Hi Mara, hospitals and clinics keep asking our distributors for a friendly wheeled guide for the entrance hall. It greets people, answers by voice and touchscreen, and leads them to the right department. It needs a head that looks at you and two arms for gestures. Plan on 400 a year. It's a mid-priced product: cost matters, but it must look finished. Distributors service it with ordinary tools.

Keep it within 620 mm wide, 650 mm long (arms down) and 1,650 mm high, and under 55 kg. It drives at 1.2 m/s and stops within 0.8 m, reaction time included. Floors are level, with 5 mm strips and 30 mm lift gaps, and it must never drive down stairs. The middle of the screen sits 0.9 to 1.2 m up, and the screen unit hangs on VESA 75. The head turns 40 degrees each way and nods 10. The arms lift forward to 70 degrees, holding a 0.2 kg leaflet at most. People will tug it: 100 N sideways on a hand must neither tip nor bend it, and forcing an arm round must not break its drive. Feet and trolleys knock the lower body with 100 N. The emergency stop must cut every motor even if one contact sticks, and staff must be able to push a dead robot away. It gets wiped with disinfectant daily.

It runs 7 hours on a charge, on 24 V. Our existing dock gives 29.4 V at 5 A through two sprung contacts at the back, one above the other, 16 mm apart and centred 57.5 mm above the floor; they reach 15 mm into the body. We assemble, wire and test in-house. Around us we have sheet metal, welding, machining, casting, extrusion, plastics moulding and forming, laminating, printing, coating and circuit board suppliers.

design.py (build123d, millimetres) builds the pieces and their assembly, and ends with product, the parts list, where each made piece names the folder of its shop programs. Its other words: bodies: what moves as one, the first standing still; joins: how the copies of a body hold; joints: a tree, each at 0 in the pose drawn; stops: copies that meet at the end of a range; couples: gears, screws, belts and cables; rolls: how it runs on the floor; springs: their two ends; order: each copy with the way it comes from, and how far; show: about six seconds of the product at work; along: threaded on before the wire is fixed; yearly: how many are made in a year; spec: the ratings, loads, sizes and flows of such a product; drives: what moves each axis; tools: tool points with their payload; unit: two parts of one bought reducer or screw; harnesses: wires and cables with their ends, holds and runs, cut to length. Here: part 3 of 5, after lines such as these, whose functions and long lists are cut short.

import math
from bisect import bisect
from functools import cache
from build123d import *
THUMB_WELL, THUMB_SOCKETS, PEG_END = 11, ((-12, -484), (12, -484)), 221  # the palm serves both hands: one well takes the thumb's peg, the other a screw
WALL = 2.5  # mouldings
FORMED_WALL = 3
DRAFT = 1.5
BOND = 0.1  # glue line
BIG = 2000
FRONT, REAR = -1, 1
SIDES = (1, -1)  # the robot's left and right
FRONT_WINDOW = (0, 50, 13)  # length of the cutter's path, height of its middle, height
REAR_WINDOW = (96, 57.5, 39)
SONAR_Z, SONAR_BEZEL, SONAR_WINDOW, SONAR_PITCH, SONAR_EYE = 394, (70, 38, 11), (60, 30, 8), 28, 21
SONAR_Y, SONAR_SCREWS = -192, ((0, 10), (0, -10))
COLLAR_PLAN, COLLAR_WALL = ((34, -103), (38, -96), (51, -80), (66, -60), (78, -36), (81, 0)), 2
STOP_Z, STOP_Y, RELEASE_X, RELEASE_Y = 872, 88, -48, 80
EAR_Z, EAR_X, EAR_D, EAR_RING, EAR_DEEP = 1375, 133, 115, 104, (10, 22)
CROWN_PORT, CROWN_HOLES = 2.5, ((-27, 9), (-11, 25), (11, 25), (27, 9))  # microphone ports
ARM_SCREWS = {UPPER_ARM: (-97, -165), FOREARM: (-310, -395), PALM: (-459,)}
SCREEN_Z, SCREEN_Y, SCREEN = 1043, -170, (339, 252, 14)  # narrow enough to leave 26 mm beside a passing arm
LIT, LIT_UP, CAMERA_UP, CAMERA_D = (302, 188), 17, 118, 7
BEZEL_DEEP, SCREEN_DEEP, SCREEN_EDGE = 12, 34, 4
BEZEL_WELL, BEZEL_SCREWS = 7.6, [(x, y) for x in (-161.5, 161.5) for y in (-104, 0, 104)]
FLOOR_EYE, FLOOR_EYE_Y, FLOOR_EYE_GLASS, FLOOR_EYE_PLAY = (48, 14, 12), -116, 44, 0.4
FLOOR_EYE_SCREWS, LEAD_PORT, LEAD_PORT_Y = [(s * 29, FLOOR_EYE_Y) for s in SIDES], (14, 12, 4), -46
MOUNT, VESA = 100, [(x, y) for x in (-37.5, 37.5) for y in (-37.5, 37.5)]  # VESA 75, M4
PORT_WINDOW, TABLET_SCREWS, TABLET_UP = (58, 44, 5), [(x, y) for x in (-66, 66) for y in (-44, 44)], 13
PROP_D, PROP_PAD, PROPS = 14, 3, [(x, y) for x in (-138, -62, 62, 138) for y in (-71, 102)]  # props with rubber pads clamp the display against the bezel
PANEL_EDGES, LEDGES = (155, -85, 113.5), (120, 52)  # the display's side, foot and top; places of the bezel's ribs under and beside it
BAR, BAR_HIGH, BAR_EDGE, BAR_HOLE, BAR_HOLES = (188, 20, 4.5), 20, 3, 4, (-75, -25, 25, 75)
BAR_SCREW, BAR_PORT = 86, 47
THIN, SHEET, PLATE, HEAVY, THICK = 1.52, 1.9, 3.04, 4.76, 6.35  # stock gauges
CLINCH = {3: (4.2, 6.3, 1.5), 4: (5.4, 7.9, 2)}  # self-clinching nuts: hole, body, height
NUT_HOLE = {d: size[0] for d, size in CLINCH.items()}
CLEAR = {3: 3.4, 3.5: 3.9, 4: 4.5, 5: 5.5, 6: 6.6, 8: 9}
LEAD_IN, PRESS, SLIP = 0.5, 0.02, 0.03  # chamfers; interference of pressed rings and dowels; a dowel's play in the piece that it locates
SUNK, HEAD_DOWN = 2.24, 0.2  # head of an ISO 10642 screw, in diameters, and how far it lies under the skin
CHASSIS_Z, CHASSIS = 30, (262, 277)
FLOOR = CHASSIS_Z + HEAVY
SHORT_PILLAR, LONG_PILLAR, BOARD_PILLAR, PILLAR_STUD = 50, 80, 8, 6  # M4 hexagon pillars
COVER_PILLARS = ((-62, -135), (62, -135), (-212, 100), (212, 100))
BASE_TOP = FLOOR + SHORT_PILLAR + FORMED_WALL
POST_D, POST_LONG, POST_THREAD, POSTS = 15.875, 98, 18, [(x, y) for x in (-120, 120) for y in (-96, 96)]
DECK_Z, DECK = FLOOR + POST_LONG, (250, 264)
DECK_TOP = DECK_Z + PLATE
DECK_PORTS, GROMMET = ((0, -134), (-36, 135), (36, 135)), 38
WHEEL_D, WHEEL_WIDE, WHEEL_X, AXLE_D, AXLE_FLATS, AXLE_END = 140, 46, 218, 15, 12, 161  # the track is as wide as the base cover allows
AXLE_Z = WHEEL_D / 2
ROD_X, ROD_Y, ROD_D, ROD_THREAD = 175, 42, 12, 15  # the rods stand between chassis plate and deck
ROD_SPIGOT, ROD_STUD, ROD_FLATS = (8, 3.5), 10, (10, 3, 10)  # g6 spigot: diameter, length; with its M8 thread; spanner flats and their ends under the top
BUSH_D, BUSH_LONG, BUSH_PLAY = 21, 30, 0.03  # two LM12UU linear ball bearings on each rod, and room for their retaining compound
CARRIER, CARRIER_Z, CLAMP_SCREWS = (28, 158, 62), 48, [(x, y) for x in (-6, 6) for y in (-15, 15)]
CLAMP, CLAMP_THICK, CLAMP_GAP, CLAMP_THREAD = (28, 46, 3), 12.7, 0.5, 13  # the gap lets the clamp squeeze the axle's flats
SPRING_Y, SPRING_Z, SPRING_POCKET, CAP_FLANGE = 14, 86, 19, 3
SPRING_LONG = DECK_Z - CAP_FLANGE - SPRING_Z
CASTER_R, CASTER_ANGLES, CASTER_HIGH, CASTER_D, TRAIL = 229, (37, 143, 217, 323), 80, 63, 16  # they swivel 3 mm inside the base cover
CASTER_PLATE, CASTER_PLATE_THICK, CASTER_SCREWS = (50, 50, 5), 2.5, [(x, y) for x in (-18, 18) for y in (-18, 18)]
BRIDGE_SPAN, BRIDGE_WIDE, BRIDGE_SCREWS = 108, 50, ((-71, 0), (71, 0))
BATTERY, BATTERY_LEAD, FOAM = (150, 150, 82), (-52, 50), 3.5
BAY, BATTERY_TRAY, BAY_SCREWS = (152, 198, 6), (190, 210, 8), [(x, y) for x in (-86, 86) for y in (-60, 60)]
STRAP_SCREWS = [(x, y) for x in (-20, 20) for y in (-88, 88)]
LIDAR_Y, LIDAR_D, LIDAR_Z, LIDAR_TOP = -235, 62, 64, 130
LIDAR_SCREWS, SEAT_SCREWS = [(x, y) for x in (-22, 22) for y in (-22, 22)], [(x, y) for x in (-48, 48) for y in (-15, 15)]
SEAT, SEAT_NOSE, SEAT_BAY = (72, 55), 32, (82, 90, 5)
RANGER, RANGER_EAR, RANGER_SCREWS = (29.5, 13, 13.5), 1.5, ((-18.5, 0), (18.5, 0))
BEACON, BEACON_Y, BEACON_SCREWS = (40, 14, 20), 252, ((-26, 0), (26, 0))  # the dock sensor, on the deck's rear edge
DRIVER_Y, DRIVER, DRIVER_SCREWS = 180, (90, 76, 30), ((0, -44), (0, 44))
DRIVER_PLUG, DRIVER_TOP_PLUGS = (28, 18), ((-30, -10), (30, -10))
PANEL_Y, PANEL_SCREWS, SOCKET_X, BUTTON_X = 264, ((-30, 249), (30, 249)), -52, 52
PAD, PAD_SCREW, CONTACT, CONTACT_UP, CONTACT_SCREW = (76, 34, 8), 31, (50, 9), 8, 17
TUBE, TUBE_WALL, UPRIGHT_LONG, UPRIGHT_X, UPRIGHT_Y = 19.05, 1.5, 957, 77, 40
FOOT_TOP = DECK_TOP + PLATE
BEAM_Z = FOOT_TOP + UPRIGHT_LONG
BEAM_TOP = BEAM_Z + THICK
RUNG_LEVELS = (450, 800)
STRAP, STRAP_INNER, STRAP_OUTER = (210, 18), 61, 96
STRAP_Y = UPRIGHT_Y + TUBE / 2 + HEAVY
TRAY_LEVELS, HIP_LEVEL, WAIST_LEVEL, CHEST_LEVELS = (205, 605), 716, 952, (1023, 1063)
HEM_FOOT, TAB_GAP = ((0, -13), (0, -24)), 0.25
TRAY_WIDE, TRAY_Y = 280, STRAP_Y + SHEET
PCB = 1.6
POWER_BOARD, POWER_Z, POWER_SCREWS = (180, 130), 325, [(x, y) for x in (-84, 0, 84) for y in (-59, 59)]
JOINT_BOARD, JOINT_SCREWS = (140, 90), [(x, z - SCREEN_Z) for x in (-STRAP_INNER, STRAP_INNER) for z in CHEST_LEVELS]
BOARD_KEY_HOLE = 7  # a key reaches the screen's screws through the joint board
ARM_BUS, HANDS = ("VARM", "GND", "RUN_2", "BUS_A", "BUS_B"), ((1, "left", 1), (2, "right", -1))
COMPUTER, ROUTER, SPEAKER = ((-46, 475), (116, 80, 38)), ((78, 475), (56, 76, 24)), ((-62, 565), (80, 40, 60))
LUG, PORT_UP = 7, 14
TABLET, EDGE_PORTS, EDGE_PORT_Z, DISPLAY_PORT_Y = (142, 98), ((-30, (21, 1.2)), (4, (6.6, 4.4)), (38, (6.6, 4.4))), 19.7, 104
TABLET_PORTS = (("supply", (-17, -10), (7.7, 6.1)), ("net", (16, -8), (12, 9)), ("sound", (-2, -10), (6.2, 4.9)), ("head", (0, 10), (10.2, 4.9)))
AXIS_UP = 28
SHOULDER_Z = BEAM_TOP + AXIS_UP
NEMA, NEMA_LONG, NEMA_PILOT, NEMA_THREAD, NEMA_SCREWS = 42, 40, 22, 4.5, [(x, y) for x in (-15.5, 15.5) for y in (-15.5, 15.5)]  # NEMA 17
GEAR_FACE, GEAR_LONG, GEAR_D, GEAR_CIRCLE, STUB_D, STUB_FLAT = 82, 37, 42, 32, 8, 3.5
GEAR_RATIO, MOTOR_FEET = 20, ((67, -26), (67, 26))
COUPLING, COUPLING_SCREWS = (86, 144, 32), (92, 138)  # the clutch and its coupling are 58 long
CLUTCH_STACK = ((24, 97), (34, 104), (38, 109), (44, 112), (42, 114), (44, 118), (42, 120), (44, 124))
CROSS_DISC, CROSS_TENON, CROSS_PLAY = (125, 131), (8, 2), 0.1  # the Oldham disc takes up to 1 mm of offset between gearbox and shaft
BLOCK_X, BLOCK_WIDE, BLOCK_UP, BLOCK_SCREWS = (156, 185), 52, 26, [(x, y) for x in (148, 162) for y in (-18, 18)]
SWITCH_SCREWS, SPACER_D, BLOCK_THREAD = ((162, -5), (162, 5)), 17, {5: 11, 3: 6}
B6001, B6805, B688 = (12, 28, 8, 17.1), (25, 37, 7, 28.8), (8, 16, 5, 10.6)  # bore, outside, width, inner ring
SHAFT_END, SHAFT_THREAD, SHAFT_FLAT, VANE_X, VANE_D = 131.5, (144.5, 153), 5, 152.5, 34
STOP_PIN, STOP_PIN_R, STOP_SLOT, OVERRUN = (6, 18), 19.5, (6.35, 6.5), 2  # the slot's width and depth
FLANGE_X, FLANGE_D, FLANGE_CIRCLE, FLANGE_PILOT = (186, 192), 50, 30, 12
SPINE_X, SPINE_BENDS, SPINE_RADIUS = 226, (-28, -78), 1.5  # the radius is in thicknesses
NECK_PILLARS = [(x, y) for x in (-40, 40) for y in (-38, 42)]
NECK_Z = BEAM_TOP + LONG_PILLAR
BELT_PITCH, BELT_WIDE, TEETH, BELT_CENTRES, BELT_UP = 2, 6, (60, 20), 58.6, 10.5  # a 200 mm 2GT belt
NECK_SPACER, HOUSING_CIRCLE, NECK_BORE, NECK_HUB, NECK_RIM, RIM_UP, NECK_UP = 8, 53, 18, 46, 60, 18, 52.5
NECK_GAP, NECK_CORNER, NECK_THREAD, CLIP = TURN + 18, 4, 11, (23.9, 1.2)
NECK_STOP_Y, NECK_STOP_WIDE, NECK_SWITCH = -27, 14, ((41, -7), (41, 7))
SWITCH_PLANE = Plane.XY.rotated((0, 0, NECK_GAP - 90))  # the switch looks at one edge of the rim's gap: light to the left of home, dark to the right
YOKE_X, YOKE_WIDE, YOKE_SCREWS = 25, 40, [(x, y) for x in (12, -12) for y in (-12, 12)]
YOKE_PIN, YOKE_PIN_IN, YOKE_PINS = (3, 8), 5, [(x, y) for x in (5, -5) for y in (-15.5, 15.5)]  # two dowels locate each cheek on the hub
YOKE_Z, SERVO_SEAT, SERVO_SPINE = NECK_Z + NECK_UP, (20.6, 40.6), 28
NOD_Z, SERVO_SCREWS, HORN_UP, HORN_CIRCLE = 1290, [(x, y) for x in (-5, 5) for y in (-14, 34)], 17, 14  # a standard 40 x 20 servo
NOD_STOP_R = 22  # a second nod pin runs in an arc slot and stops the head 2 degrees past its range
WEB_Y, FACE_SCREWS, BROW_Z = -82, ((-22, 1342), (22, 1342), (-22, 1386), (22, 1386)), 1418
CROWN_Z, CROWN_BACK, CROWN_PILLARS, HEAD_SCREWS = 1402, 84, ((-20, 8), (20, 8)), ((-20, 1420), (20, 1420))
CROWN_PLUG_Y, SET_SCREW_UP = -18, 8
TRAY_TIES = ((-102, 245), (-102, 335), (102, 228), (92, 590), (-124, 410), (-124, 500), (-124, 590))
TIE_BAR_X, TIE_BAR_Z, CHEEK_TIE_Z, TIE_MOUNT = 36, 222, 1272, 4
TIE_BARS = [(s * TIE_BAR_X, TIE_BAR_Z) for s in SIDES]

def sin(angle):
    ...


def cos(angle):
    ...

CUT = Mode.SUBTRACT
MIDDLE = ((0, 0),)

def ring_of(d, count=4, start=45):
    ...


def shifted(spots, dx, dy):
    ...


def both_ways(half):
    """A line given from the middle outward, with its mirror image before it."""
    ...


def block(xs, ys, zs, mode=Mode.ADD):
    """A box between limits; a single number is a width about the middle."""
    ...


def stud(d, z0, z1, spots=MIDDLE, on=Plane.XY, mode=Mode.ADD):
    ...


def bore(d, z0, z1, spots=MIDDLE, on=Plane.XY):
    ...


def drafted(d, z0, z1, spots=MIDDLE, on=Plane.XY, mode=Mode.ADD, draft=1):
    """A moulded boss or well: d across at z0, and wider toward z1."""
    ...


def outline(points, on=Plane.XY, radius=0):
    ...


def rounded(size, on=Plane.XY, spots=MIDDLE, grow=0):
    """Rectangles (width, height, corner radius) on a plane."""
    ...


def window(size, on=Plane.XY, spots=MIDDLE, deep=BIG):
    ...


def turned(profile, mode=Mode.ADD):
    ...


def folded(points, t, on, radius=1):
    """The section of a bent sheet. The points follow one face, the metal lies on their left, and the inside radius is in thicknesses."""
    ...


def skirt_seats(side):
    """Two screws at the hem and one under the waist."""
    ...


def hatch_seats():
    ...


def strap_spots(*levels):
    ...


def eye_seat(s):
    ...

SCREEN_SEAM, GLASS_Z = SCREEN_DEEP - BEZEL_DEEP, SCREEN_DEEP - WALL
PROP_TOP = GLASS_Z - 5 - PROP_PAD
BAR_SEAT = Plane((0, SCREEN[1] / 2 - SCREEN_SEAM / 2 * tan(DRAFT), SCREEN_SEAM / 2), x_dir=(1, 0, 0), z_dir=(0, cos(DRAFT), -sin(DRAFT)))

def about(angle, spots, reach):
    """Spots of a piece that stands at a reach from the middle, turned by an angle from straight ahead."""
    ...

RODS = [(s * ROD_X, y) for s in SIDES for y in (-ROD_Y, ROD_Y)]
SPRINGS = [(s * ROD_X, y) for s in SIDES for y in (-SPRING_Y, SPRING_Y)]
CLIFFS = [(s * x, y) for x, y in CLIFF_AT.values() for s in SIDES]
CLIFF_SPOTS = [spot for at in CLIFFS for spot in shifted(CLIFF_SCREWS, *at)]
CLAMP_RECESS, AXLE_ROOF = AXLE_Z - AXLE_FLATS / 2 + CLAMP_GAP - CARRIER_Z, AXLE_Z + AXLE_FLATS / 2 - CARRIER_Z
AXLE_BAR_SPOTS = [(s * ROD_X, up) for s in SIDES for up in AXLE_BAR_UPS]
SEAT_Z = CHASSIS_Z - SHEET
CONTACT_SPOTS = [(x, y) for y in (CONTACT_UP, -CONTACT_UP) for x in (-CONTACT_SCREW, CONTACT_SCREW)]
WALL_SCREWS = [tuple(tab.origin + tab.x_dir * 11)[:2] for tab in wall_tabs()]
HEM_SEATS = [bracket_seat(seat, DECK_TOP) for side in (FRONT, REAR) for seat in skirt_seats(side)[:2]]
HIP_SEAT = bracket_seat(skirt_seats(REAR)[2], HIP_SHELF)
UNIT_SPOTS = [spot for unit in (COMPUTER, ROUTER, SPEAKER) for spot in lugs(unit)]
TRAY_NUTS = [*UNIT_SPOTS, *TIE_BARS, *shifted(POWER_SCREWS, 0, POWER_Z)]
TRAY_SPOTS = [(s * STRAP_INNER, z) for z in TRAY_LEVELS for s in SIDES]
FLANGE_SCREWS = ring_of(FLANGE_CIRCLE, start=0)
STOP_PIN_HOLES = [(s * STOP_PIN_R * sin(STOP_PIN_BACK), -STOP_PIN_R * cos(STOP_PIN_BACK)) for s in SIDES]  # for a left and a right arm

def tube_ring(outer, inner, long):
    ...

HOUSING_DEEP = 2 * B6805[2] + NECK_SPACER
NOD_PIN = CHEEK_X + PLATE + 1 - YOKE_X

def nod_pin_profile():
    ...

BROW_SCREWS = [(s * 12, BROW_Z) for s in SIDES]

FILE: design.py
@cache
def make_crown_bracket():
    front = WEB_Y + PLATE
    with BuildPart() as bracket:
        line = [(CROWN_BACK - PLATE, HEAD_SCREWS[0][1] + 8), (CROWN_BACK - PLATE, CROWN_Z), (front, CROWN_Z), (front, FACE_SCREWS[-1][1] - 8)]
        extrude(folded(line, PLATE, Plane.YZ), 30, both=True)
        window((26, 44, 6), spots=[(0, -32), (0, 44)])
        bore(CLEAR[3.5], 0, BIG, FACE_SCREWS[2:], Plane.XZ)
        bore(NUT_HOLE[4], -BIG, 0, HEAD_SCREWS, Plane.XZ)
        bore(NUT_HOLE[4], 0, BIG, CROWN_PILLARS)
    return bracket.part


# ---------------------------------------------------------------- boards
def bare_board(size, screws):
    block(size[0], size[1], (0, PCB))
    bore(4.3, 0, PCB, screws)


@cache
def make_power_board():
    with BuildPart() as board:
        bare_board(POWER_BOARD, POWER_SCREWS)
    return board.part


@cache
def make_joint_board():
    with BuildPart() as board:
        bare_board(JOINT_BOARD, JOINT_SCREWS)
        bore(BOARD_KEY_HOLE, 0, PCB, VESA)
    return board.part


# ---------------------------------------------------------------- standard parts
def hexagon(flats, z0, z1, mode=Mode.ADD):
    extrude(outline(ring_of(flats / cos(30), 6, 0), Plane.XY.offset(z0)), z1 - z0, dir=(0, 0, 1), mode=mode)


HEADS = {"ISO4762": {3: (5.5, 3, 2.5), 4: (7, 4, 3), 5: (8.5, 5, 4), 6: (10, 6, 5), 8: (13, 8, 6)},
         "ISO7380": {3: (5.7, 1.65, 2), 4: (7.6, 2.2, 2.5), 5: (9.5, 2.75, 3), 6: (10.5, 3.3, 4), 8: (14, 4.4, 5)},
         "ISO10642": {3: (6.72, 1.86, 2), 4: (8.96, 2.48, 2.5)}, "TAPPING": {2.9: (5.5, 2.4, 0), 3.5: (6.6, 2.9, 0)}}  # across, high, key


@cache
def make_screw(name):
    kind, size = name.split()
    d, long = (float(v) for v in size.lstrip("M").split("x"))
    across, high, key = HEADS[kind][d]
    r, rim, tip = d / 2, across / 2, (0.1 * d, 0.8 * d) if kind == "TAPPING" else (0.38 * d, 0.12 * d)
    head = {"ISO4762": [(r, 0), (rim, 0), (rim, 0.9 * high), (0.9 * rim, high), (0, high)],
            "ISO10642": [(r, -high), (rim, 0), (0, 0)]}.get(kind, [(r, 0), (rim, 0), (rim, 0.3 * high), (0.55 * rim, high), (0, high)])
    top = head[-1][1]
    with BuildPart() as screw:
        turned([(0, -long), (tip[0], -long), (r, tip[1] - long), *head])
        if key:
            hexagon(key, top - 0.55 * high, top, CUT)
        else:
            block(rim, 0.7, (high / 2, high), CUT)
            block(0.7, rim, (high / 2, high), CUT)
    return screw.part


@cache
def make_nut(d, flats, high, insert=0):
    with BuildPart() as nut:
        hexagon(flats, 0, high)
        if insert:
            stud(flats - 1, high, high + insert)
        bore(d, 0, high + insert)
    return nut.part


@cache
def make_ring(outer, inner, long):
    return tube_ring(outer, inner, long)


@cache
def make_set_screw():
    with BuildPart() as screw:
        turned([(0, -6), (1, -6), (1.5, -5.5), (1.5, 0), (0, 0)])
        hexagon(1.5, -2, 0, CUT)
    return screw.part


@cache
def make_dowel(d, long):
    with BuildPart() as dowel:
        stud(d, 0, long)
        chamfer(dowel.edges().filter_by(GeomType.CIRCLE), LEAD_IN)
    return dowel.part


@cache
def make_guide_rod():
    with BuildPart() as rod:
        stud(ROD_D, 0, POST_LONG)
        chamfer(rod.edges().sort_by(Axis.Z)[-1], LEAD_IN)
        stud(ROD_SPIGOT[0], -ROD_STUD, 0)
        for s in SIDES:
            block(ROD_D, (s * ROD_FLATS[0] / 2, s * ROD_D), tuple(POST_LONG - z for z in ROD_FLATS[1:]), CUT)
        bore(6, POST_LONG - ROD_THREAD, POST_LONG)
    return rod.part


@cache
def make_pillar(long):
    with BuildPart() as pillar:
        hexagon(7, 0, long)
        stud(4, -PILLAR_STUD, 0)
        bore(4, long - min(long - 1, 10), long)
    return pillar.part


def make_inner_ring(bearing):
    return make_ring(bearing[3], bearing[0], bearing[2])


@cache
def make_outer_ring(bearing, flange=0):
    with BuildPart() as ring:
        stud(bearing[1], 0, bearing[2])
        chamfer(ring.edges().filter_by(GeomType.CIRCLE), 0.3)
        if flange:
            stud(bearing[1] + 2 * flange, bearing[2] - flange, bearing[2])
        bore(bearing[3] + 0.1, 0, bearing[2])
    return ring.part


@cache
def make_circlip():  # drawn without its lugs
    with BuildPart() as clip:
        stud(B6805[3] - 0.2, 0, CLIP[1])
        bore(CLIP[0], 0, CLIP[1])
        block(3, (0, 20), (0, CLIP[1]), CUT)
    return clip.part


@cache
def make_press_nut(d):
    hole, body, high = CLINCH[d]
    with BuildPart() as nut:
        stud(hole, -0.9, 0)
        stud(body, 0, high)
        bore(d, -0.9, high)
    return nut.part


@cache
def make_insert():
    with BuildPart() as insert:
        stud(5, -6, 0)
        bore(4, -6, 0)
    return insert.part


@cache
def make_tie_mount():
    """For a bundle that runs along y."""
    with BuildPart() as mount:
        block(12, 12, (0, 1.2))
        block(4, 8, (0, TIE_MOUNT))
        block(4, 4, (1.2, TIE_MOUNT - 1.2), CUT)
    return mount.part


@cache
def make_grommet():
    r = GROMMET / 2
    with BuildPart() as grommet:
        turned([(r - 2.5, -2), (r + 3, -2), (r + 3, 0), (r, 0), (r, PLATE), (r + 3, PLATE), (r + 3, PLATE + 2), (r - 2.5, PLATE + 2)])
    return grommet.part


# ---------------------------------------------------------------- bought units
@cache
def make_hub_stator():
    """Axle and stator, along z from the middle of the wheel."""
    end = AXLE_END - WHEEL_X
    with BuildPart() as stator:
        stud(AXLE_D, end, 0)
        stud(WHEEL_D - 44, -15, 15)
        for s in SIDES:
            block(AXLE_D, (s * AXLE_FLATS / 2, s * AXLE_D), (end, end + CARRIER[0] + 5), CUT)
    return stator.part


@cache
def make_hub_wheel():
    half, r = WHEEL_WIDE / 2, WHEEL_D / 2
    with BuildPart() as wheel:
        stud(WHEEL_D, -half, half)
        fillet(wheel.edges().filter_by(GeomType.CIRCLE), 9)
        for s in SIDES:
            bore(WHEEL_D - 34, s * (half - 3), s * half)
            turned([(r - 1.5, s * 4), (r + 1, s * 4), (r + 1, s * 7), (r - 1.5, s * 7)], CUT)
        bore(WHEEL_D - 43, -15.1, 15.1)
        bore(AXLE_D + 0.1, -half, 0)
    return wheel.part


@cache
def make_caster_stem():
    """The top plate with its king pin."""
    with BuildPart() as stem:
        extrude(rounded(CASTER_PLATE), -CASTER_PLATE_THICK)
        turned([(0, 0), (17, 0), (17, -4), (4, -4), (4, -10.2), (7, -10.2), (7, -12), (0, -12)])
        bore(CLEAR[4], -CASTER_PLATE_THICK, 0, CASTER_SCREWS)
    return stem.part


@cache
def make_caster_fork():
    axle = CASTER_D / 2 - CASTER_HIGH
    with BuildPart() as fork:
        extrude(outline([(-12, -10), (17, -10), (TRAIL + 8, axle - 7), (TRAIL - 6, axle - 7)], Plane.YZ, 3), 13, both=True)
        stud(36, -10.1, -4.1)
        block(20.4, BIG, (-CASTER_HIGH, -10.1), CUT)
        bore(8.1, -11, 0)
        stud(6, -15, 15, [(TRAIL, axle)], Plane.YZ)
    return fork.part


@cache
def make_caster_wheel():
    with BuildPart() as wheel:
        stud(CASTER_D, -10, 10, on=Plane.YZ)
        fillet(wheel.edges().filter_by(GeomType.CIRCLE), 4)
        bore(6.1, -10, 10, on=Plane.YZ)
    return wheel.part


def socket(size, spots, on, deep):
    """The mouths of sockets in a face."""
    extrude(rounded((*size, 0.5), on, spots), -deep, mode=CUT)


@cache
def make_battery():
    with BuildPart() as pack:
        extrude(rounded((*BATTERY[:2], 6)), BATTERY[2])
    return pack.part


@cache
def make_pad(wide, long, thick):
    with BuildPart() as pad:
        block(wide, long, (0, thick))
    return pad.part


@cache
def make_wheel_driver():
    with BuildPart() as driver:
        extrude(rounded((*DRIVER[:2], 3)), DRIVER[2])
        block(20, DRIVER[1] + 24, (0, 2))
        bore(CLEAR[4], 0, 2, DRIVER_SCREWS)
        socket((22.5, 10.5), [(s * DRIVER_PLUG[0], DRIVER_PLUG[1]) for s in SIDES], Plane.XZ.offset(DRIVER[1] / 2), 9)
        for mouth, spot in zip(((16, 8.6), (15.2, 6.1)), DRIVER_TOP_PLUGS):
            socket(mouth, [spot], Plane.XY.offset(DRIVER[2]), 2.5)
    return driver.part


@cache
def make_lidar():
    with BuildPart() as lidar:
        stud(LIDAR_D, 0, LIDAR_TOP - LIDAR_Z)
        fillet(lidar.edges().sort_by(Axis.Z)[-1], 3)
        extrude(rounded((LIDAR_D + 2, LIDAR_D + 2, 14)), 19)
        bore(3, 0, 8, LIDAR_SCREWS)
        socket((8, 4.6), [(0, 10)], Plane.XZ.offset(-LIDAR_D / 2 - 1), -4)
    return lidar.part


@cache
def make_front_ranger():
    """Drawn looking along z."""
    with BuildPart() as ranger:
        block(*RANGER[:2], (0, RANGER[2]))
        with BuildSketch():
            SlotCenterToCenter(2 * RANGER_SCREWS[1][0], 7.5)
        extrude(amount=RANGER_EAR)
        bore(3.2, 0, RANGER_EAR, RANGER_SCREWS)
        socket((8.2, 4.9), MIDDLE, Plane.XY, -5)
    return ranger.part


@cache
def make_eared_sensor(size, screws, way, mouth):
    """A small case that stands on z = 0, with two ears and a socket toward +y or -y."""
    with BuildPart() as sensor:
        extrude(rounded((*size[:2], 1)), size[2])
        with BuildSketch():
            SlotCenterToCenter(2 * screws[1][0], 7.5)
        extrude(amount=RANGER_EAR)
        bore(3.2, 0, RANGER_EAR, screws)
        socket(mouth, [(0, size[2] / 2)], Plane.XZ.offset(-way * size[1] / 2), -5 * way)
    return sensor.part


@cache
def make_sonar():
    """Drawn looking along z, with the face of its board on z = 0."""
    eyes = [(s * SONAR_PITCH / 2, 0) for s in SIDES]
    with BuildPart() as sonar:
        extrude(rounded(SONAR_WINDOW, grow=-1.2), -PCB)
        stud(SONAR_EYE, 0, 13, eyes)
        bore(SONAR_EYE - 4, 12, 13, eyes)
        block(12, 7, (-8, 0))
        socket((10.2, 4.9), MIDDLE, Plane.XY.offset(-8), -5)
        bore(3.2, -PCB, 0, SONAR_SCREWS)
    return sonar.part


@cache
def make_charge_socket():
    with BuildPart() as jack:
        turned([(0, -13), (3.25, -13), (3.25, -8), (4, -8), (4, 0), (5, 0), (5, 2), (2.85, 2), (2.85, -8), (1, -8), (1, 1), (0, 1)])
    return jack.part


@cache
def make_push_button():
    with BuildPart() as button:
        turned([(0, -28), (8, -28), (8, -14), (9.5, -14), (9.5, 0), (11, 0), (10, 2), (7, 2), (7, 3), (0, 3)])
    return button.part


@cache
def make_stop_button():
    with BuildPart() as button:
        turned([(0, -32), (10, -32), (10, -14), (11, -14), (11, 0), (15, 0), (15, 6), (10, 6), (10, 14), (20, 16), (20, 23), (14, 27), (0, 28)])
    return button.part


@cache
def make_unit(unit, ports=(), fins=0):
    """A cased unit with two lugs, lying on z = 0, with its sockets in two of its sides."""
    size = unit[1]
    with BuildPart() as case:
        extrude(rounded((*size[:2], 4)), size[2])
        block(size[0] + 2 * LUG + 12, 14, (0, 2))
        bore(CLEAR[4], 0, 2, [(s * (size[0] / 2 + LUG), 0) for s in SIDES])
        for k in range(fins):
            x = (k - (fins - 1) / 2) * 9
            block((x - 2.5, x + 2.5), BIG, (size[2] - 6, size[2]), CUT)
        for _, x, way, mouth in ports:
            socket(mouth, [(x, PORT_UP)], Plane.XZ.offset(-way * size[1] / 2), -2.5 * way)
        if unit is SPEAKER:
            drafted(12, size[2] - 5, size[2], [(s * 20, 0) for s in SIDES], mode=CUT, draft=65)
    return case.part


def stepper_case(z):
    """A NEMA 17 motor that ends at z, with its socket toward +x."""
    half, corner = NEMA / 2, NEMA / 2 - 4
    extrude(outline(both_ways([(corner, -half), (half, -corner), (half, corner), (corner, half)]), Plane.XY.offset(z)), NEMA_LONG, dir=(0, 0, -1))
    block((half, half + 6), 16, (z - NEMA_LONG, z - NEMA_LONG + 9))
    socket((10.2, 4.9), [(0, z - NEMA_LONG + 4.5)], Plane.YZ.offset(half + 6), 4.5)


@cache
def make_gearmotor():
    with BuildPart() as motor:
        stepper_case(-GEAR_LONG)
        stud(GEAR_D, -GEAR_LONG, 0)
        stud(NEMA_PILOT, 0, 2)
        bore(STUB_D + 0.1, -10, 2)
        bore(22.2, -18.1, -9.9)
        bore(5.1, -GEAR_LONG - 8, -18)
        bore(22.2, -GEAR_LONG - 32.1, -GEAR_LONG - 7.9)
        bore(3, -8, 0, ring_of(GEAR_CIRCLE))
    return motor.part


@cache
def make_gearmotor_rotor():
    with BuildPart() as rotor:
        stud(5, -GEAR_LONG - 8, -12.1)
        stud(22, -GEAR_LONG - 32, -GEAR_LONG - 8)
    return rotor.part


@cache
def make_gearmotor_output():
    with BuildPart() as shaft:
        stud(STUB_D, -10, 20)
        stud(22, -18, -10)
        bore(5.1, -18, -12)
        block(BIG, (STUB_FLAT, 10), (5, 20), CUT)
    return shaft.part


@cache
def make_slip_coupling():  # the driving hub and its friction pack are drawn as one
    face = CROSS_DISC[0]
    with BuildPart() as clutch:
        for (_, x0), (d, x1) in zip(((0, COUPLING[0]), *CLUTCH_STACK), (*CLUTCH_STACK, (COUPLING[2], face))):
            stud(d, x0, x1)
        coupling_bore(COUPLING[0], face, COUPLING_SCREWS[0])
        block(COUPLING[2] - 2, CROSS_TENON[0], (face, face + CROSS_TENON[1]))
    return clutch.part


def coupling_bore(x0, x1, screw):
    with BuildSketch(Plane.XY.offset(x0), mode=Mode.PRIVATE) as hole:
        Circle(STUB_D / 2)
        with Locations((0, STUB_FLAT)):
            Rectangle(STUB_D, STUB_D, align=(Align.CENTER, Align.MIN), mode=CUT)
    extrude(hole.sketch, x1 - x0, mode=CUT)
    bore(3, -COUPLING[2], 0, [(0, screw)], Plane.XZ)


@cache
def make_coupling_disc():
    (x0, x1), (wide, deep) = CROSS_DISC, (v + CROSS_PLAY for v in CROSS_TENON)
    with BuildPart() as disc:
        stud(COUPLING[2], x0, x1)
        block(BIG, wide, (x0, x0 + deep), CUT)
        block(wide, BIG, (x1 - deep, x1), CUT)
    return disc.part


@cache
def make_coupling_hub():
    face = CROSS_DISC[1]
    with BuildPart() as hub:
        stud(COUPLING[2], face, COUPLING[1])
        coupling_bore(face, COUPLING[1], COUPLING_SCREWS[1])
        block(CROSS_TENON[0], COUPLING[2] - 2, (face - CROSS_TENON[1], face))
    return hub.part


VANE_MIDDLE = VANE_X - THIN / 2


@cache
def make_shoulder_switch():
    with BuildPart() as switch:
        block((VANE_MIDDLE - 6, SWITCH_SCREWS[0][0] + 5), 18, (BLOCK_UP, BLOCK_UP + 3))
        block((VANE_MIDDLE - 6, VANE_MIDDLE + 4), 10, (VANE_D / 2 - 5, BLOCK_UP + 8))
        block((VANE_MIDDLE - 1.75, VANE_MIDDLE + 1.75), 10, (0, VANE_D / 2 + 2), CUT)
        socket((8.2, 4.9), [(0, BLOCK_UP + 4.5)], Plane.YZ.offset(VANE_MIDDLE - 6), -4.5)
        bore(CLEAR[3], BLOCK_UP, BLOCK_UP + 3, SWITCH_SCREWS)
    return switch.part


@cache
def make_neck_motor():
    with BuildPart() as motor:
        stepper_case(0)
        stud(NEMA_PILOT, 0, 2)
        bore(5.1, -10, 2)
        bore(22.2, -32.1, -7.9)
        bore(3, -NEMA_THREAD, 0, NEMA_SCREWS)
    return motor.part


@cache
def make_neck_rotor():
    with BuildPart() as rotor:
        stud(5, -8, 20)
        stud(22, -32, -8)
        block(BIG, (2, 5), (3, 20), CUT)
    return rotor.part


def pulley_d(teeth):
    return teeth * BELT_PITCH / math.pi - 0.5


@cache
def make_pulley(teeth, hole):
    d = pulley_d(teeth)
    with BuildPart() as pulley:
        with BuildSketch(Plane.XY.offset(BELT_UP - 0.5)):
            Circle(d / 2)
            with PolarLocations(d / 2 - 0.2, teeth):
                Circle(0.55, mode=CUT)
        extrude(amount=BELT_WIDE + 1)
        stud(d + 4, PLATE + 3, BELT_UP - 0.5)
        stud(d + 4, BELT_UP + BELT_WIDE + 0.5, RIM_UP)
        if hole == B6805[0]:
            stud(B6805[3] - 0.4, 0, PLATE + 3)
        bore(hole, 0, RIM_UP)
        bore(3, -d, 0, [(0, SET_SCREW_UP)], Plane.XZ)
    return pulley.part


@cache
def make_belt():  # drawn without its teeth
    with BuildPart() as belt:
        for back, mode in ((0.6, Mode.ADD), (0, CUT)):
            big, small = (pulley_d(teeth) / 2 + back for teeth in TEETH)
            lean = math.degrees(math.asin((big - small) / BELT_CENTRES))
            with BuildSketch():
                Circle(big)
                with Locations((0, BELT_CENTRES)):
                    Circle(small)
                Polygon(*both_ways([(big * cos(lean), big * sin(lean)), (small * cos(lean), BELT_CENTRES + small * sin(lean))]), align=None)
            extrude(amount=BELT_WIDE, dir=(0, 0, 1), mode=mode)
    return belt.part


@cache
def make_neck_switch():
    x, slot = NECK_RIM / 2 + 1.5, RIM_UP + 1
    with BuildPart() as switch:
        block((x, NECK_SWITCH[0][0] + 5), 24, (PLATE, PLATE + 3))
        block((x, x + 6), 10, (PLATE, slot + 5.5))
        for s in SIDES:
            block((x - 6.5, x), 6, (slot + s * 2.5, slot + s * 5.5))
        socket((8.2, 4.9), [(0, slot - 4)], Plane.YZ.offset(x + 6), 4.5)
        bore(CLEAR[3], 0, PLATE + 3, NECK_SWITCH)
    return switch.part


@cache
def make_servo():
    """Its output is on z, and its lugs lie on z = 0."""
    with BuildPart() as servo:
        block(20, (-10, 30), (-28, 10))
        block(19, (-17.5, 37.5), (0, 2.5))
        bore(CLEAR[3], 0, 2.5, SERVO_SCREWS)
        bore(6.1, 6, 10)
        bore(14.2, 2.9, 7.1)
    return servo.part


@cache
def make_servo_horn():
    with BuildPart() as horn:
        stud(14, 3, 7)
        stud(6, 7, HORN_UP)
        stud(HORN_CIRCLE + 7, HORN_UP - 5, HORN_UP)
        bore(3, HORN_UP - 5, HORN_UP, ring_of(HORN_CIRCLE))
    return horn.part


@cache
def make_forehead_camera():
    with BuildPart() as camera:
        block(31, 20, (0, 7))
        turned([(0, 7), (6, 7), (6, 13), (1.1, 17), (1.1, 19.8), (0, 19.8)])  # the lens's nose stands in the pinhole
        bore(3, 0, 6, shifted(BROW_SCREWS, 0, -BROW_Z))
        socket((6.6, 4.6), MIDDLE, Plane.XY, -3)
    return camera.part


@cache
def make_crown_microphones():
    with BuildPart() as array:
        stud(68, 0, PCB, [(0, CROWN_PILLARS[0][1] / 2)])
        for x, y in CROWN_HOLES:
            block((x - 2, x + 2), (y - 1.5, y + 1.5), (0, PCB + 1.2))
        block(26, (CROWN_PLUG_Y - 3.5, CROWN_PLUG_Y + 3.5), (-5, 0))
        socket((6.6, 4.6), [(s * 7, CROWN_PLUG_Y) for s in SIDES], Plane.XY.offset(-5), -3)
        bore(4.3, 0, PCB, CROWN_PILLARS)
    return array.part


@cache
def make_display():
    with BuildPart() as display:
        block(2 * PANEL_EDGES[0], PANEL_EDGES[1:], (GLASS_Z - 5, GLASS_Z))
        extrude(rounded((*LIT, 1), Plane.XY.offset(GLASS_Z), [(0, LIT_UP)], -0.5), WALL - 0.3)
        x, mouth = EDGE_PORTS[0]
        block((x - 14, x + 14), (DISPLAY_PORT_Y, DISPLAY_PORT_Y + 6), (GLASS_Z - 9, GLASS_Z - 5))
        socket(mouth, [(x, GLASS_Z - 7)], Plane.XZ.offset(-DISPLAY_PORT_Y), 3)
    return display.part


@cache
def make_bezel_camera():
    with BuildPart() as camera:
        block(60, (CAMERA_UP - 3.8, CAMERA_UP + 3.8), (GLASS_Z - 4, GLASS_Z))
        stud(CAMERA_D - 0.6, GLASS_Z, SCREEN_DEEP - 0.4, [(0, CAMERA_UP)])
    return camera.part


FLOOR_EYE_TOP = SCREEN_SEAM - FLOOR_EYE_PLAY


@cache
def make_floor_camera():
    (wide, high, deep), ear = FLOOR_EYE, WALL + TABLET_UP
    with BuildPart() as camera:
        block(wide, (FLOOR_EYE_Y - high / 2, FLOOR_EYE_Y + high / 2), (FLOOR_EYE_TOP - deep, FLOOR_EYE_TOP))
        block(FLOOR_EYE_GLASS, (FLOOR_EYE_PLAY - SCREEN[1] / 2, FLOOR_EYE_Y), (FLOOR_EYE_TOP - deep, FLOOR_EYE_TOP))
        with BuildSketch(Plane.XY.offset(ear)):
            with Locations((0, FLOOR_EYE_Y)):
                SlotCenterToCenter(2 * FLOOR_EYE_SCREWS[0][0], 7.5)
        extrude(amount=PCB)
        bore(3.2, ear, ear + PCB, FLOOR_EYE_SCREWS)
    return camera.part


@cache
def make_bar_microphones():
    with BuildPart() as array:
        block(160, 13, (0, 3))
    return array.part


@cache
def make_screen_computer():
    z = WALL + TABLET_UP
    with BuildPart() as computer:
        block(*TABLET, (z, z + PCB))
        block(44, 44, (z, z + 7))
        block(100, (TABLET[1] / 2 - 8, TABLET[1] / 2), (z, z + 7))
        for x, mouth in EDGE_PORTS:
            socket(mouth, [(x, EDGE_PORT_Z)], Plane.XZ.offset(-TABLET[1] / 2), -3)
        block(PORT_WINDOW[0] - 4, PORT_WINDOW[1] - 6, (0, z))
        for _, spot, mouth in TABLET_PORTS:
            socket(mouth, [spot], Plane.XY, -2.5)
        bore(3.2, z, z + PCB, TABLET_SCREWS)
    return computer.part


# ---------------------------------------------------------------- places
UP, DOWN, FORE, AFT = (0, 0, 1), (0, 0, -1), (0, -1, 0), (0, 1, 0)
HOME, FLIP, ALONG_X, FORWARD = Location(), Rot(180, 0, 0), Plane.YZ.location, Plane.XZ.location


def on(frames, spots=MIDDLE, z=0, turn=HOME):
    """Places at spots on a level of one frame or several."""
    return [frame * Pos(x, y, z) * turn for frame in (frames if isinstance(frames, list) else [frames]) for x, y in spots]


def rearward(x, y, z):
    return Plane((x, y, z), x_dir=(-1, 0, 0), z_dir=AFT).location


def facing(side, spots, y):
    """Places at (x, z) spots whose z points to the front or the rear."""
    return [rearward(x, y, z) if side == REAR else Pos(x, y, z) * FORWARD for x, z in spots]


HALF_TURNS = [HOME, Rot(0, 0, 180)]  # left, right
BRIDGES = [Rot(0, 0, angle) * Pos(0, -CASTER_R, CHASSIS_Z - PLATE) for angle in CASTER_ANGLES]
CASTERS = [Pos(*about(angle, MIDDLE, CASTER_R)[0], CASTER_HIGH) for angle in CASTER_ANGLES]
CASTER_SEATS = [at * Rot(0, 0, angle) for at, angle in zip(CASTERS, CASTER_ANGLES)]
CARRIERS = [half * Pos(ROD_X, 0, CARRIER_Z) for half in HALF_TURNS]
AXLE_BAR_AT = Pos(0, -CARRIER[1] / 2, CARRIER_Z) * FORWARD
WHEELS = [half * Pos(WHEEL_X, 0, AXLE_Z) * ALONG_X for half in HALF_TURNS]
SPRING_TOP = SPRING_Z + SPRING_LONG
PANEL = rearward(0, PANEL_Y, REAR_WINDOW[1])
HEMS = [plane.location for plane, _, _ in HEM_SEATS]
STRAP_LEVELS = {FRONT: (HIP_LEVEL, WAIST_LEVEL, *CHEST_LEVELS), REAR: (*TRAY_LEVELS, HIP_LEVEL, WAIST_LEVEL, *CHEST_LEVELS)}
POWER_AT, JOINT_AT = rearward(0, TRAY_Y, POWER_Z), rearward(0, STRAP_Y, SCREEN_Z)
SHOULDERS = [Pos(0, 0, SHOULDER_Z) * half for half in HALF_TURNS]
AXES = [shoulder * ALONG_X for shoulder in SHOULDERS]
ARMS = [Pos(0, 0, SHOULDER_Z) * Rot(0, 0, 90 * s) for s in SIDES]
ARM_FACES = [arm * FORWARD for arm in ARMS]
NECK, NECK_MOTOR = Pos(0, 0, NECK_Z), Pos(0, BELT_CENTRES, NECK_Z)
SWITCH_AT = NECK * SWITCH_PLANE.location
CHEEKS = [half * Pos(YOKE_X, 0, NOD_Z) * ALONG_X for half in HALF_TURNS]
MOUNT_AT, SCREEN_AT = Pos(0, -STRAP_Y, SCREEN_Z) * FORWARD, Pos(0, SCREEN_Y + SCREEN_DEEP, SCREEN_Z) * FORWARD
BAR_AT = SCREEN_AT * BAR_SEAT.location
SONAR_AT, RANGER_AT = Pos(0, SONAR_Y, SONAR_Z) * FORWARD, Pos(0, LIDAR_Y - SEAT_NOSE, FRONT_WINDOW[1]) * FORWARD
TAB_NUTS = [[seat.offset(-FORMED_WALL - TAB_GAP - thick).location * FLIP] for side in (FRONT, REAR) for seat, thick in zip(skirt_seats(side), (PLATE, PLATE, SHEET))]
CLINCHED = {  # the sheets that carry self-clinching nuts, and where
    "Clinch nut": {
        "Battery strap-1": on(HOME, STRAP_SCREWS, CHASSIS_Z + THIN), "Charge panel-1": on(HOME, PANEL_SCREWS, FLOOR + SHEET),
        **dict(zip(("Hem bracket-1", "Hem bracket-2", "Hip bracket-1", "Hem bracket-3", "Hem bracket-4", "Hip bracket-2"), TAB_NUTS)),
        "Electronics tray-1": facing(FRONT, TRAY_NUTS, STRAP_Y),
        "Crown bracket-1": on(HOME, CROWN_PILLARS, CROWN_Z - PLATE, FLIP) + facing(FRONT, HEAD_SCREWS, CROWN_BACK - PLATE)},
    "Small clinch nut": {
        "Lidar seat-1": on(RANGER_AT, RANGER_SCREWS, -SHEET, FLIP), "Charge panel-1": on(PANEL, [(s * PAD_SCREW, 0) for s in SIDES], -SHEET, FLIP),
        "Slot wall-1": on(HOME, WALL_SCREWS, DECK_Z - THIN, FLIP)}}
TIE_MOUNTS = {  # what each sticks to, and where
    "ranger": ("Chassis plate-1", Pos(6, -185, FLOOR)),
    "charge": ("Wheel driver-1", Pos(-DRIVER[0] / 2, DRIVER_Y + 8, FLOOR + 22) * Rot(0, -90, 0)),
    "button": ("Wheel driver-1", Pos(DRIVER[0] / 2, DRIVER_Y, FLOOR + 22) * Rot(0, 90, 0)),
    "range": ("Upright-1", Pos(UPRIGHT_X - TUBE / 2, -UPRIGHT_Y, 172) * Rot(0, -90, 0)),
    "lidar": ("Upright-3", Pos(TUBE / 2 - UPRIGHT_X, -UPRIGHT_Y, 172) * Rot(0, 90, 0)),
    "servo": ("Shoulder beam-1", Pos(0, 52, BEAM_TOP)),
    "head": ("Cross strap-4", rearward(0, HEAVY - STRAP_Y, CHEST_LEVELS[1] + 2)),
    "crown": ("Head frame-1", rearward(-22, WEB_Y + PLATE, 1362)),
    **{f"{hand} wheel": ("Chassis plate-1", Pos(s * 98, 72, FLOOR)) for _, hand, s in HANDS},
    "rear floor": ("Wheel driver-1", Pos(0, DRIVER_Y - 10, FLOOR + DRIVER[2])),
    "camera": ("Cross strap-2", rearward(20, HEAVY - STRAP_Y, WAIST_LEVEL))}

AT = {
    "Chassis plate": [Pos(0, 0, CHASSIS_Z)],
    "Caster bridge": BRIDGES,
    "Bridge screw": on(BRIDGES, BRIDGE_SCREWS, 0, FLIP),
    "Caster stem": CASTER_SEATS,
    "Caster fork": CASTERS,
    "Caster wheel": on(CASTERS, [(0, TRAIL)], CASTER_D / 2 - CASTER_HIGH),
    "Caster screw": on(CASTER_SEATS, CASTER_SCREWS, -CASTER_PLATE_THICK, FLIP),
    "Guide rod": on(HOME, RODS, FLOOR),
    "Rod nut": on(HOME, RODS, CHASSIS_Z, FLIP),
    "Rod screw": on(HOME, [*SPRINGS, *RODS], DECK_TOP),
    "Droop buffer": on(HOME, RODS, FLOOR),
    "Wheel carrier": CARRIERS,

    "Carrier bush": [Pos(x, y, CARRIER_Z + up) for x, y in RODS for up in (BUSH_LONG, 0)],
    "Axle bar": [AXLE_BAR_AT],
    "Axle bar screw": on(AXLE_BAR_AT, AXLE_BAR_SPOTS, HEAVY),
    "Hub stator": WHEELS,
    "Hub wheel": WHEELS,
    "Axle clamp": on(CARRIERS, z=AXLE_ROOF - AXLE_FLATS - CLAMP_THICK),
    "Clamp screw": on(CARRIERS, CLAMP_SCREWS, AXLE_ROOF - AXLE_FLATS - CLAMP_THICK, FLIP),
    "Wheel spring": on(HOME, SPRINGS, SPRING_Z),
    "Spring cap": on(HOME, SPRINGS, SPRING_TOP),
    "Battery tray": [Pos(0, 0, SEAT_Z)],
    "Battery": [Pos(0, 0, CHASSIS_Z)],
    "Battery pad": [Pos(0, 0, CHASSIS_Z + BATTERY[2])],
    "Battery strap": [Pos(0, 0, CHASSIS_Z)],
    "Strap screw": on(HOME, STRAP_SCREWS, SEAT_Z, FLIP),
    "Bay screw": on(HOME, BAY_SCREWS, SEAT_Z, FLIP),
    "Wheel driver": [Pos(0, DRIVER_Y, FLOOR)],
    "Front ranger": [RANGER_AT],
    "Floor sensor": on(HOME, CLIFFS[:2], FLOOR) + on(HOME, CLIFFS[2:], FLOOR, HALF_TURNS[1]),
    "Dock sensor": [Pos(0, BEACON_Y, DECK_TOP)],
    "Sensor screw": on(HOME, CLIFF_SPOTS, FLOOR + RANGER_EAR) + on(HOME, shifted(BEACON_SCREWS, 0, BEACON_Y), DECK_TOP + RANGER_EAR),
    "Unit screw": on(HOME, shifted(DRIVER_SCREWS, 0, DRIVER_Y), FLOOR + 2) + facing(REAR, UNIT_SPOTS, TRAY_Y + 2),
    "Lidar seat": [Pos(0, LIDAR_Y, SEAT_Z)],
    "Lidar": [Pos(0, LIDAR_Y, LIDAR_Z)],
    "Lidar screw": on(Pos(0, LIDAR_Y, LIDAR_Z), LIDAR_SCREWS, -SHEET, FLIP),
    "Ranger screw": on(RANGER_AT, RANGER_SCREWS, RANGER_EAR),
    "Seat screw": on(HOME, shifted(SEAT_SCREWS, 0, LIDAR_Y), SEAT_Z, FLIP),
    "Panel screw": on(HOME, PANEL_SCREWS, CHASSIS_Z, FLIP),
    "Charge panel": [Pos(0, PANEL_Y, FLOOR)],
    "Contact block": [PANEL],
    "Dock contact": on(PANEL, [(0, s * CONTACT_UP) for s in SIDES], PAD[2]),
    "Contact screw": on(PANEL, CONTACT_SPOTS, 0, FLIP) + on(PANEL, [(s * PAD_SCREW, 0) for s in SIDES], PAD[2]),
    "Charge socket": on(PANEL, [(-SOCKET_X, 0)]),
    "Socket nut": on(PANEL, [(-SOCKET_X, 0)], -SHEET, FLIP),
    "Contact sleeve": on(PANEL, CONTACT_SPOTS),
    "Power button": on(PANEL, [(-BUTTON_X, 0)]),
    "Release button": [rearward(RELEASE_X, RELEASE_Y + WALL, STOP_Z)],
    "Button nut": on(PANEL, [(-BUTTON_X, 0)], -SHEET, FLIP) + [rearward(RELEASE_X, RELEASE_Y, STOP_Z) * FLIP],
    "Cover pillar": on(HOME, COVER_PILLARS, FLOOR),
    "Base cover": [HOME],
    "Cover screw": on(HOME, COVER_PILLARS, BASE_TOP),
    "Post": on(HOME, POSTS, FLOOR),
    "Post screw": on(HOME, POSTS, CHASSIS_Z, FLIP) + on(HOME, POSTS, FOOT_TOP),
    "Deck": [Pos(0, 0, DECK_Z)],
    "Slot wall": [HOME],
    "Wall screw": on(HOME, WALL_SCREWS, DECK_TOP),
    "Grommet": on(HOME, DECK_PORTS, DECK_Z),
    "Hem bracket": HEMS,
    "Hem screw": on(HEMS, HEM_FOOT, PLATE),
    "Frame foot": [Pos(0, 0, DECK_TOP)],
    "Upright": on(HOME, [(s * UPRIGHT_X, y) for s in SIDES for y in (-UPRIGHT_Y, UPRIGHT_Y)], FOOT_TOP),
    "Rung": facing(FRONT, [(s * UPRIGHT_X, z) for s in SIDES for z in RUNG_LEVELS], UPRIGHT_Y - TUBE / 2),
    "Cross strap": [at for side, levels in STRAP_LEVELS.items() for at in facing(side, [(0, z) for z in levels], side * (STRAP_Y - HEAVY))],
    "Shoulder beam": [Pos(0, 0, BEAM_Z)],
    "Tie mount": [at for _, at in TIE_MOUNTS.values()],
    "Hip bracket": [half * HIP_SEAT[0].location for half in HALF_TURNS[::-1]],
    "Bracket screw": [at for side in (FRONT, REAR) for at in facing(side, [(s * STRAP_INNER, HIP_LEVEL) for s in SIDES], side * (STRAP_Y + SHEET))]
    + facing(REAR, TRAY_SPOTS, TRAY_Y) + on(MOUNT_AT, JOINT_SCREWS, SHEET),
    "Electronics tray": [HOME],
    "Board pillar": on(POWER_AT, POWER_SCREWS) + on(JOINT_AT, JOINT_SCREWS),
    "Power board": on(POWER_AT, z=BOARD_PILLAR),
    "Joint board": on(JOINT_AT, z=BOARD_PILLAR),
    "Board screw": on(POWER_AT, POWER_SCREWS, BOARD_PILLAR + PCB) + on(JOINT_AT, JOINT_SCREWS, BOARD_PILLAR + PCB),
    "Tie bar": facing(REAR, TIE_BARS, TRAY_Y),
    "Navigation computer": facing(REAR, COMPUTER[:1], TRAY_Y),
    "Router": facing(REAR, ROUTER[:1], TRAY_Y),
    "Loudspeaker": facing(REAR, SPEAKER[:1], TRAY_Y),
    "Motor bracket": SHOULDERS,
    "Motor foot screw": on(SHOULDERS, MOTOR_FEET, PLATE - AXIS_UP),
    "Gearmotor": [axis * Pos(0, 0, GEAR_FACE) * half for axis, half in zip(AXES, HALF_TURNS)],
    "Gearmotor rotor": on(AXES, z=GEAR_FACE),
    "Gearmotor output": on(AXES, z=GEAR_FACE),
    "Motor screw": on(AXES, ring_of(GEAR_CIRCLE), GEAR_FACE + PLATE),
    "Stepper screw": on(NECK_MOTOR, NEMA_SCREWS, PLATE),
    "Slip coupling": AXES,
    "Coupling disc": AXES,
    "Coupling hub": AXES,
    "Stop pin": [axis * Pos(*spot, BLOCK_X[1] - STOP_SLOT[1] + 1) for axis, spot in zip(AXES, STOP_PIN_HOLES)],
    "Coupling screw": on(SHOULDERS, [(x, 0) for x in COUPLING_SCREWS], STUB_FLAT + 6),
    "Shoulder block": SHOULDERS,
    "Block screw": on(SHOULDERS, BLOCK_SCREWS, -AXIS_UP - THICK, FLIP),
    "Shoulder bearing": [axis * Pos(0, 0, x) for axis in AXES for x in (BLOCK_X[0], BLOCK_X[1] - B6001[2])],
    "Bearing spacer": on(AXES, z=BLOCK_X[0] + B6001[2]),
    "Shoulder shaft": AXES,
    "Vane spacer": on(AXES, z=VANE_X),
    "Home vane": [AXES[0] * Pos(0, 0, x) for x in (VANE_X - THIN, -VANE_X)],
    "Shaft nut": on(AXES, z=VANE_X - THIN, turn=FLIP),
    "Shoulder switch": SHOULDERS,
    "Switch screw": on(SHOULDERS, SWITCH_SCREWS, BLOCK_UP + 3) + on(SWITCH_AT, NECK_SWITCH, PLATE + 3),
    "Arm spine": ARMS,
    "Flange screw": on(AXES, FLANGE_SCREWS, FLANGE_X[1] + THICK),
    "Upper arm outer": ARMS,
    "Upper arm inner": ARMS,
    "Forearm outer": ARMS,
    "Forearm inner": ARMS,
    "Arm screw": [at for face, free in zip(ARM_FACES, THUMB_SOCKETS[::-1])
                  for at in on(face, [*((0, z) for heights in ARM_SCREWS.values() for z in heights), free], SPINE_X - WALL, FLIP)],
    "Hand back": ARMS,
    "Palm": ARMS,
    "Left thumb": ARMS[:1],
    "Right thumb": ARMS[1:],
    "Long pillar": on(HOME, NECK_PILLARS, BEAM_TOP) + on(HOME, CROWN_PILLARS, CROWN_Z),
    "Neck plate": [NECK],
    "Neck screw": on(NECK, [*ring_of(HOUSING_CIRCLE), *NECK_PILLARS], PLATE),
    "Neck housing": [NECK],
    "Neck bearing": [NECK * Pos(0, 0, -z) for z in (HOUSING_DEEP, B6805[2])],
    "Neck spacer": on(NECK, z=B6805[2] - HOUSING_DEEP),
    "Spindle spacer": on(NECK, z=B6805[2] - HOUSING_DEEP),
    "Neck shaft": [NECK],
    "Neck circlip": on(NECK, z=-HOUSING_DEEP - CLIP[1]),
    "Neck pulley": [NECK * Rot(0, 0, 90)],
    "Neck motor": [NECK_MOTOR],
    "Neck rotor": [NECK_MOTOR],
    "Motor pulley": [NECK_MOTOR],
    "Set screw": [NECK * Rot(0, 0, 90) * rearward(0, B6805[0] / 2 + 6, SET_SCREW_UP), NECK_MOTOR * rearward(0, 8, SET_SCREW_UP)],
    "Neck belt": on(NECK, z=BELT_UP),
    "Neck switch": [SWITCH_AT],
    "Skirt screw": [seat.offset(-HEAD_DOWN).location for side in (FRONT, REAR) for seat in skirt_seats(side)],
    "Sonar": [SONAR_AT],
    "Front seam strip": HALF_TURNS,
    "Rear seam strip": HALF_TURNS,
    "Small tapping screw": on(SONAR_AT, SONAR_SCREWS, -PCB, FLIP) + on(SCREEN_AT, [*TABLET_SCREWS, *FLOOR_EYE_SCREWS], WALL + TABLET_UP + PCB),
    "Press nut": [seat.offset(-FORMED_WALL - 0.03).location * FLIP for seat in hatch_seats()],
    "Clinch nut": [at for places in CLINCHED["Clinch nut"].values() for at in places],
    "Small clinch nut": [at for places in CLINCHED["Small clinch nut"].values() for at in places],
    "Rear cover screw": [seat.offset(BOND + FORMED_WALL - HEAD_DOWN).location for seat in hatch_seats()],
    "Waist screw": [at for side in (FRONT, REAR) for at in facing(side, strap_spots(WAIST_LEVEL), side * (STRAP_Y + WALL))],
    "Chest screw": [at for side in (FRONT, REAR) for at in facing(side, strap_spots(*CHEST_LEVELS), side * (STRAP_Y + WALL))],
    "Stop button": [rearward(0, STOP_Y + WALL, STOP_Z)],
    "Stop nut": [rearward(0, STOP_Y, STOP_Z) * FLIP],
    "Screen bracket": [MOUNT_AT],
    "Screen screw": on(SCREEN_AT, VESA, -SHEET, FLIP),
    "Screen insert": on(SCREEN_AT, VESA, 0, FLIP),
    "Display pad": on(SCREEN_AT, PROPS, PROP_TOP),
    "Bezel screw": on(SCREEN_AT, BEZEL_SCREWS, SCREEN_SEAM - WALL, FLIP) + on(BAR_AT, [(s * BAR_SCREW, 0) for s in SIDES], -WALL, FLIP),
    "Microphone bar": [BAR_AT],
    "Bar microphones": [BAR_AT * Pos(0, COLLAR_WALL - BAR[1] / 2, 0) * Rot(-DRAFT, 0, 0) * rearward(0, 0, BAR_HIGH / 2)],
    "Servo cheek": [Pos(0, 0, YOKE_Z)],
    "Idler cheek": [Pos(0, 0, YOKE_Z) * HALF_TURNS[1]],
    "Yoke pin": on(HOME, YOKE_PINS, YOKE_Z - YOKE_PIN_IN),
    "Yoke screw": on(HOME, YOKE_SCREWS, YOKE_Z + PLATE),
    "Nod servo": CHEEKS[:1],
    "Servo horn": CHEEKS[:1],
    "Servo screw": on(CHEEKS[0], SERVO_SCREWS, 2.5) + on(CHEEKS[0], ring_of(HORN_CIRCLE), HORN_UP + PLATE),
    "Nod pin": on(CHEEKS[1], [(0, 0), (0, NOD_STOP_R)]),
    "Nod bearing": on(CHEEKS[1], z=NOD_PIN - B688[2]),
    "Nod washer": on(CHEEKS[1], z=NOD_PIN),
    "Nod nut": on(CHEEKS[1], [(0, 0), (0, NOD_STOP_R)], -PLATE, FLIP),
    "Nod screw": on(CHEEKS[1], z=NOD_PIN + 0.8) + on(CHEEKS[1], [(0, NOD_STOP_R)], nod_pin_profile()[-1][1]),
    "Forehead camera": facing(FRONT, [(0, BROW_Z)], WEB_Y),
    "Camera screw": facing(REAR, BROW_SCREWS, WEB_Y + PLATE),
    "Face screw": facing(REAR, FACE_SCREWS[:2], WEB_Y + PLATE),
    "Brow screw": facing(REAR, FACE_SCREWS[2:], WEB_Y + 2 * PLATE),
    "Crown microphones": [Pos(0, 0, CROWN_Z + LONG_PILLAR)],
    "Head screw": on(HOME, CROWN_PILLARS, CROWN_Z + LONG_PILLAR + PCB) + facing(REAR, HEAD_SCREWS, CROWN_BACK + WALL),
    "Eye": [eye_seat(s).location for s in SIDES],
    "Ear pod": [half * Pos(EAR_X, 0, EAR_Z) * ALONG_X for half in HALF_TURNS],
    **{name: [SCREEN_AT] for name in ("Screen back", "Screen bezel", "Display", "Bezel camera", "Floor camera", "Screen computer")},
    **{name: [HOME] for name in ("Skirt front", "Skirt rear", "Apron trim", "Sonar bezel", "Rear cover", "Waist front", "Waist rear", "Chest front", "Chest rear",
                                 "Collar", "Neck sleeve", "Head frame", "Crown bracket", "Face shell", "Head rear")},
}
AT.update({f"{name} inner ring": AT[f"{name} bearing"] for name in ("Shoulder", "Neck", "Nod")})


def copies(name, first=1, last=None):
    return [f"{name}-{k}" for k in range(first, (last or len(AT[name])) + 1)]


def share(name, k):
    """The copies of the left (1) or right (2) side."""
    each = len(AT[name]) // 2
    return copies(name, (k - 1) * each + 1, k * each)


# ---------------------------------------------------------------- wiring
# Rails: BAT, 24 V from the 30 Ah pack, fused at 15 A. JACK and DOCK, 29.4 V 5 A, each fused at 7.5 A, behind its own diode and sensed apart: the robot doesn't drive while the cord is in.
#   VSW, 24 V fused at 4 A, behind the power button, feeds three converters: +12V 3 A (computer, router), +12V_SCREEN 3 A and +5V 3 A (chassis controller, sensors).
#   VMOT, 24 V behind two relays in series, feeds the wheel driver and, fused at 3 A as VARM, the joint board with its own +5V 3 A. A diode returns braking current to the pack.
# Stop button (Trunk), fused at 2 A: its contacts RUN_1 and RUN_2 are the wheel driver's stop inputs, and each feeds one relay. The driver brakes from 1.2 m/s in 0.71 s
#   and 0.42 m; after 0.8 s the relays open, and either cuts the precharge too. Without supply, other relays short the hub motors and the shoulder steppers:
#   a raised arm sinks at 20 degrees a second, and the robot rolls freely only while the release button (Trunk, fused at 0.2 A) is held.
#   Three 9 V lithium blocks on the power board feed that button when the pack is flat.
#   There are no friction brakes or fans. The robot is for level floors: its map closes ramps, and the floor camera stops it before a slope.
# Hub motors with Hall sensors and encoders: wheel driver, 2 x 4 A rated and 10 A peak, through the power board's brake relays (wheel leads); it takes its orders over RS-485 (Base controls).
# Shoulder and neck steppers, 1.2 A: three A4988 on the joint board, which also reads their home switches (shoulder and neck looms).
# Nod servo: the joint board's +5V and one-wire serial line (Servo lead). Its torque limit is set to 0.9 N m, 12 N at the chin, and it backs off when it reports that load.
# Sonar, front ranger and floor sensors (Range sensors, Rear floor sensors) and dock sensor (Base controls): the power board's controller.
# Lidar (Lidar lead) and floor camera (Floor camera tail and lead): the navigation computer. The camera sees the floor to 0.9 m ahead of the casters and 1.3 m to each side;
#   a stop from full speed takes 0.66 m with 0.2 s of delay. Without its fresh report of level floor, and always in reverse, the controller allows 0.2 m/s:
#   the stop then takes 22 mm, and the floor sensors lead the casters by 85 mm in front and 63 mm behind.
# The other cameras, microphones, display and loudspeaker: the screen computer, which reaches the navigation computer through the router.
LEFT, RIGHT = (1, 0, 0), (-1, 0, 0)
PORT_Y, TABLET_Y = TRAY_Y + PORT_UP, SCREEN_Y + SCREEN_DEEP
LABEL = "by a numbered sleeve"
COLOURS = {"GND": "black", "BUS_A": "yellow", "BUS_B": "green"}


def end(copy, by, at, out, row=LEFT, **more):
    return {"on": copy, "by": by, "at": list(at), "out": out, "row": row, "keyed": LABEL, **more}


def on_power(ref):
    return {"board": "Power board-1", "ref": ref, "keyed": LABEL}


def on_joint(ref):
    return {"board": "Joint board-1", "ref": ref, "keyed": LABEL}


def on_unit(copy, unit, ports, name, by):
    (x, z), size = unit
    _, along, way, _ = next(port for port in ports if port[0] == name)
    return end(copy, by, (x - along, PORT_Y, z + way * size[1] / 2), (0, 0, way))


def on_tablet(name, by):
    x, z = next(port[1] for port in TABLET_PORTS if port[0] == name)
    return end("Screen computer-1", by, (x, TABLET_Y, SCREEN_Z + z), AFT)


def in_screen(x, y, z):
    return [x, TABLET_Y - z, SCREEN_Z + y]


def on_top_edge(k, by):
    return end("Screen computer-1", by, in_screen(EDGE_PORTS[k][0], TABLET[1] / 2, EDGE_PORT_Z), UP)


def inline(out, mate):
    """One half of the plug pair behind the screen."""
    return {"by": "JST SM 4", "at": [8, -92, SCREEN_Z + LEAD_PORT_Y + 4], "out": out, "row": LEFT, "mates": mate, "after": "@screen"}


def tie(copy, at, along=UP):
    return {"tie": copy, "at": list(at), "along": along}


def tray_tie(k, off):
    return tie("Electronics tray-1", (TRAY_TIES[k][0], TRAY_Y + off, TRAY_TIES[k][1]))


def mounted(name, radius):
    k, at = list(TIE_MOUNTS).index(name) + 1, TIE_MOUNTS[name][1]
    return tie(f"Tie mount-{k}", (at * Pos(0, 0, TIE_MOUNT + radius)).position, tuple(at.y_axis.direction))


def wires(a, b, nets, size, amps, skip=0):
    """Pin to like pin, or to the pins after the first few of a."""
    spare = iter(("red", "white", "blue", "orange", "brown", "violet", "grey"))
    return [[net, f"{a}.{k + skip}", f"{b}.{k}", f"{size} {COLOURS.get(net) or next(spare)}", 0.05 if net[:3] in ("BUS", "RUN") else amps] for k, net in enumerate(nets, 1)]


def usb(a, b, d=2.4, amps=0.3):
    """USB 2.0: a 90 ohm twisted pair and two supply cores in a screen."""
    return [{"kind": "screened flex USB cable", "d": d, "from": a, "to": b, "amps": amps}]


def twisted(*via):
    return {"via": list(via), "cover": "twisted"}
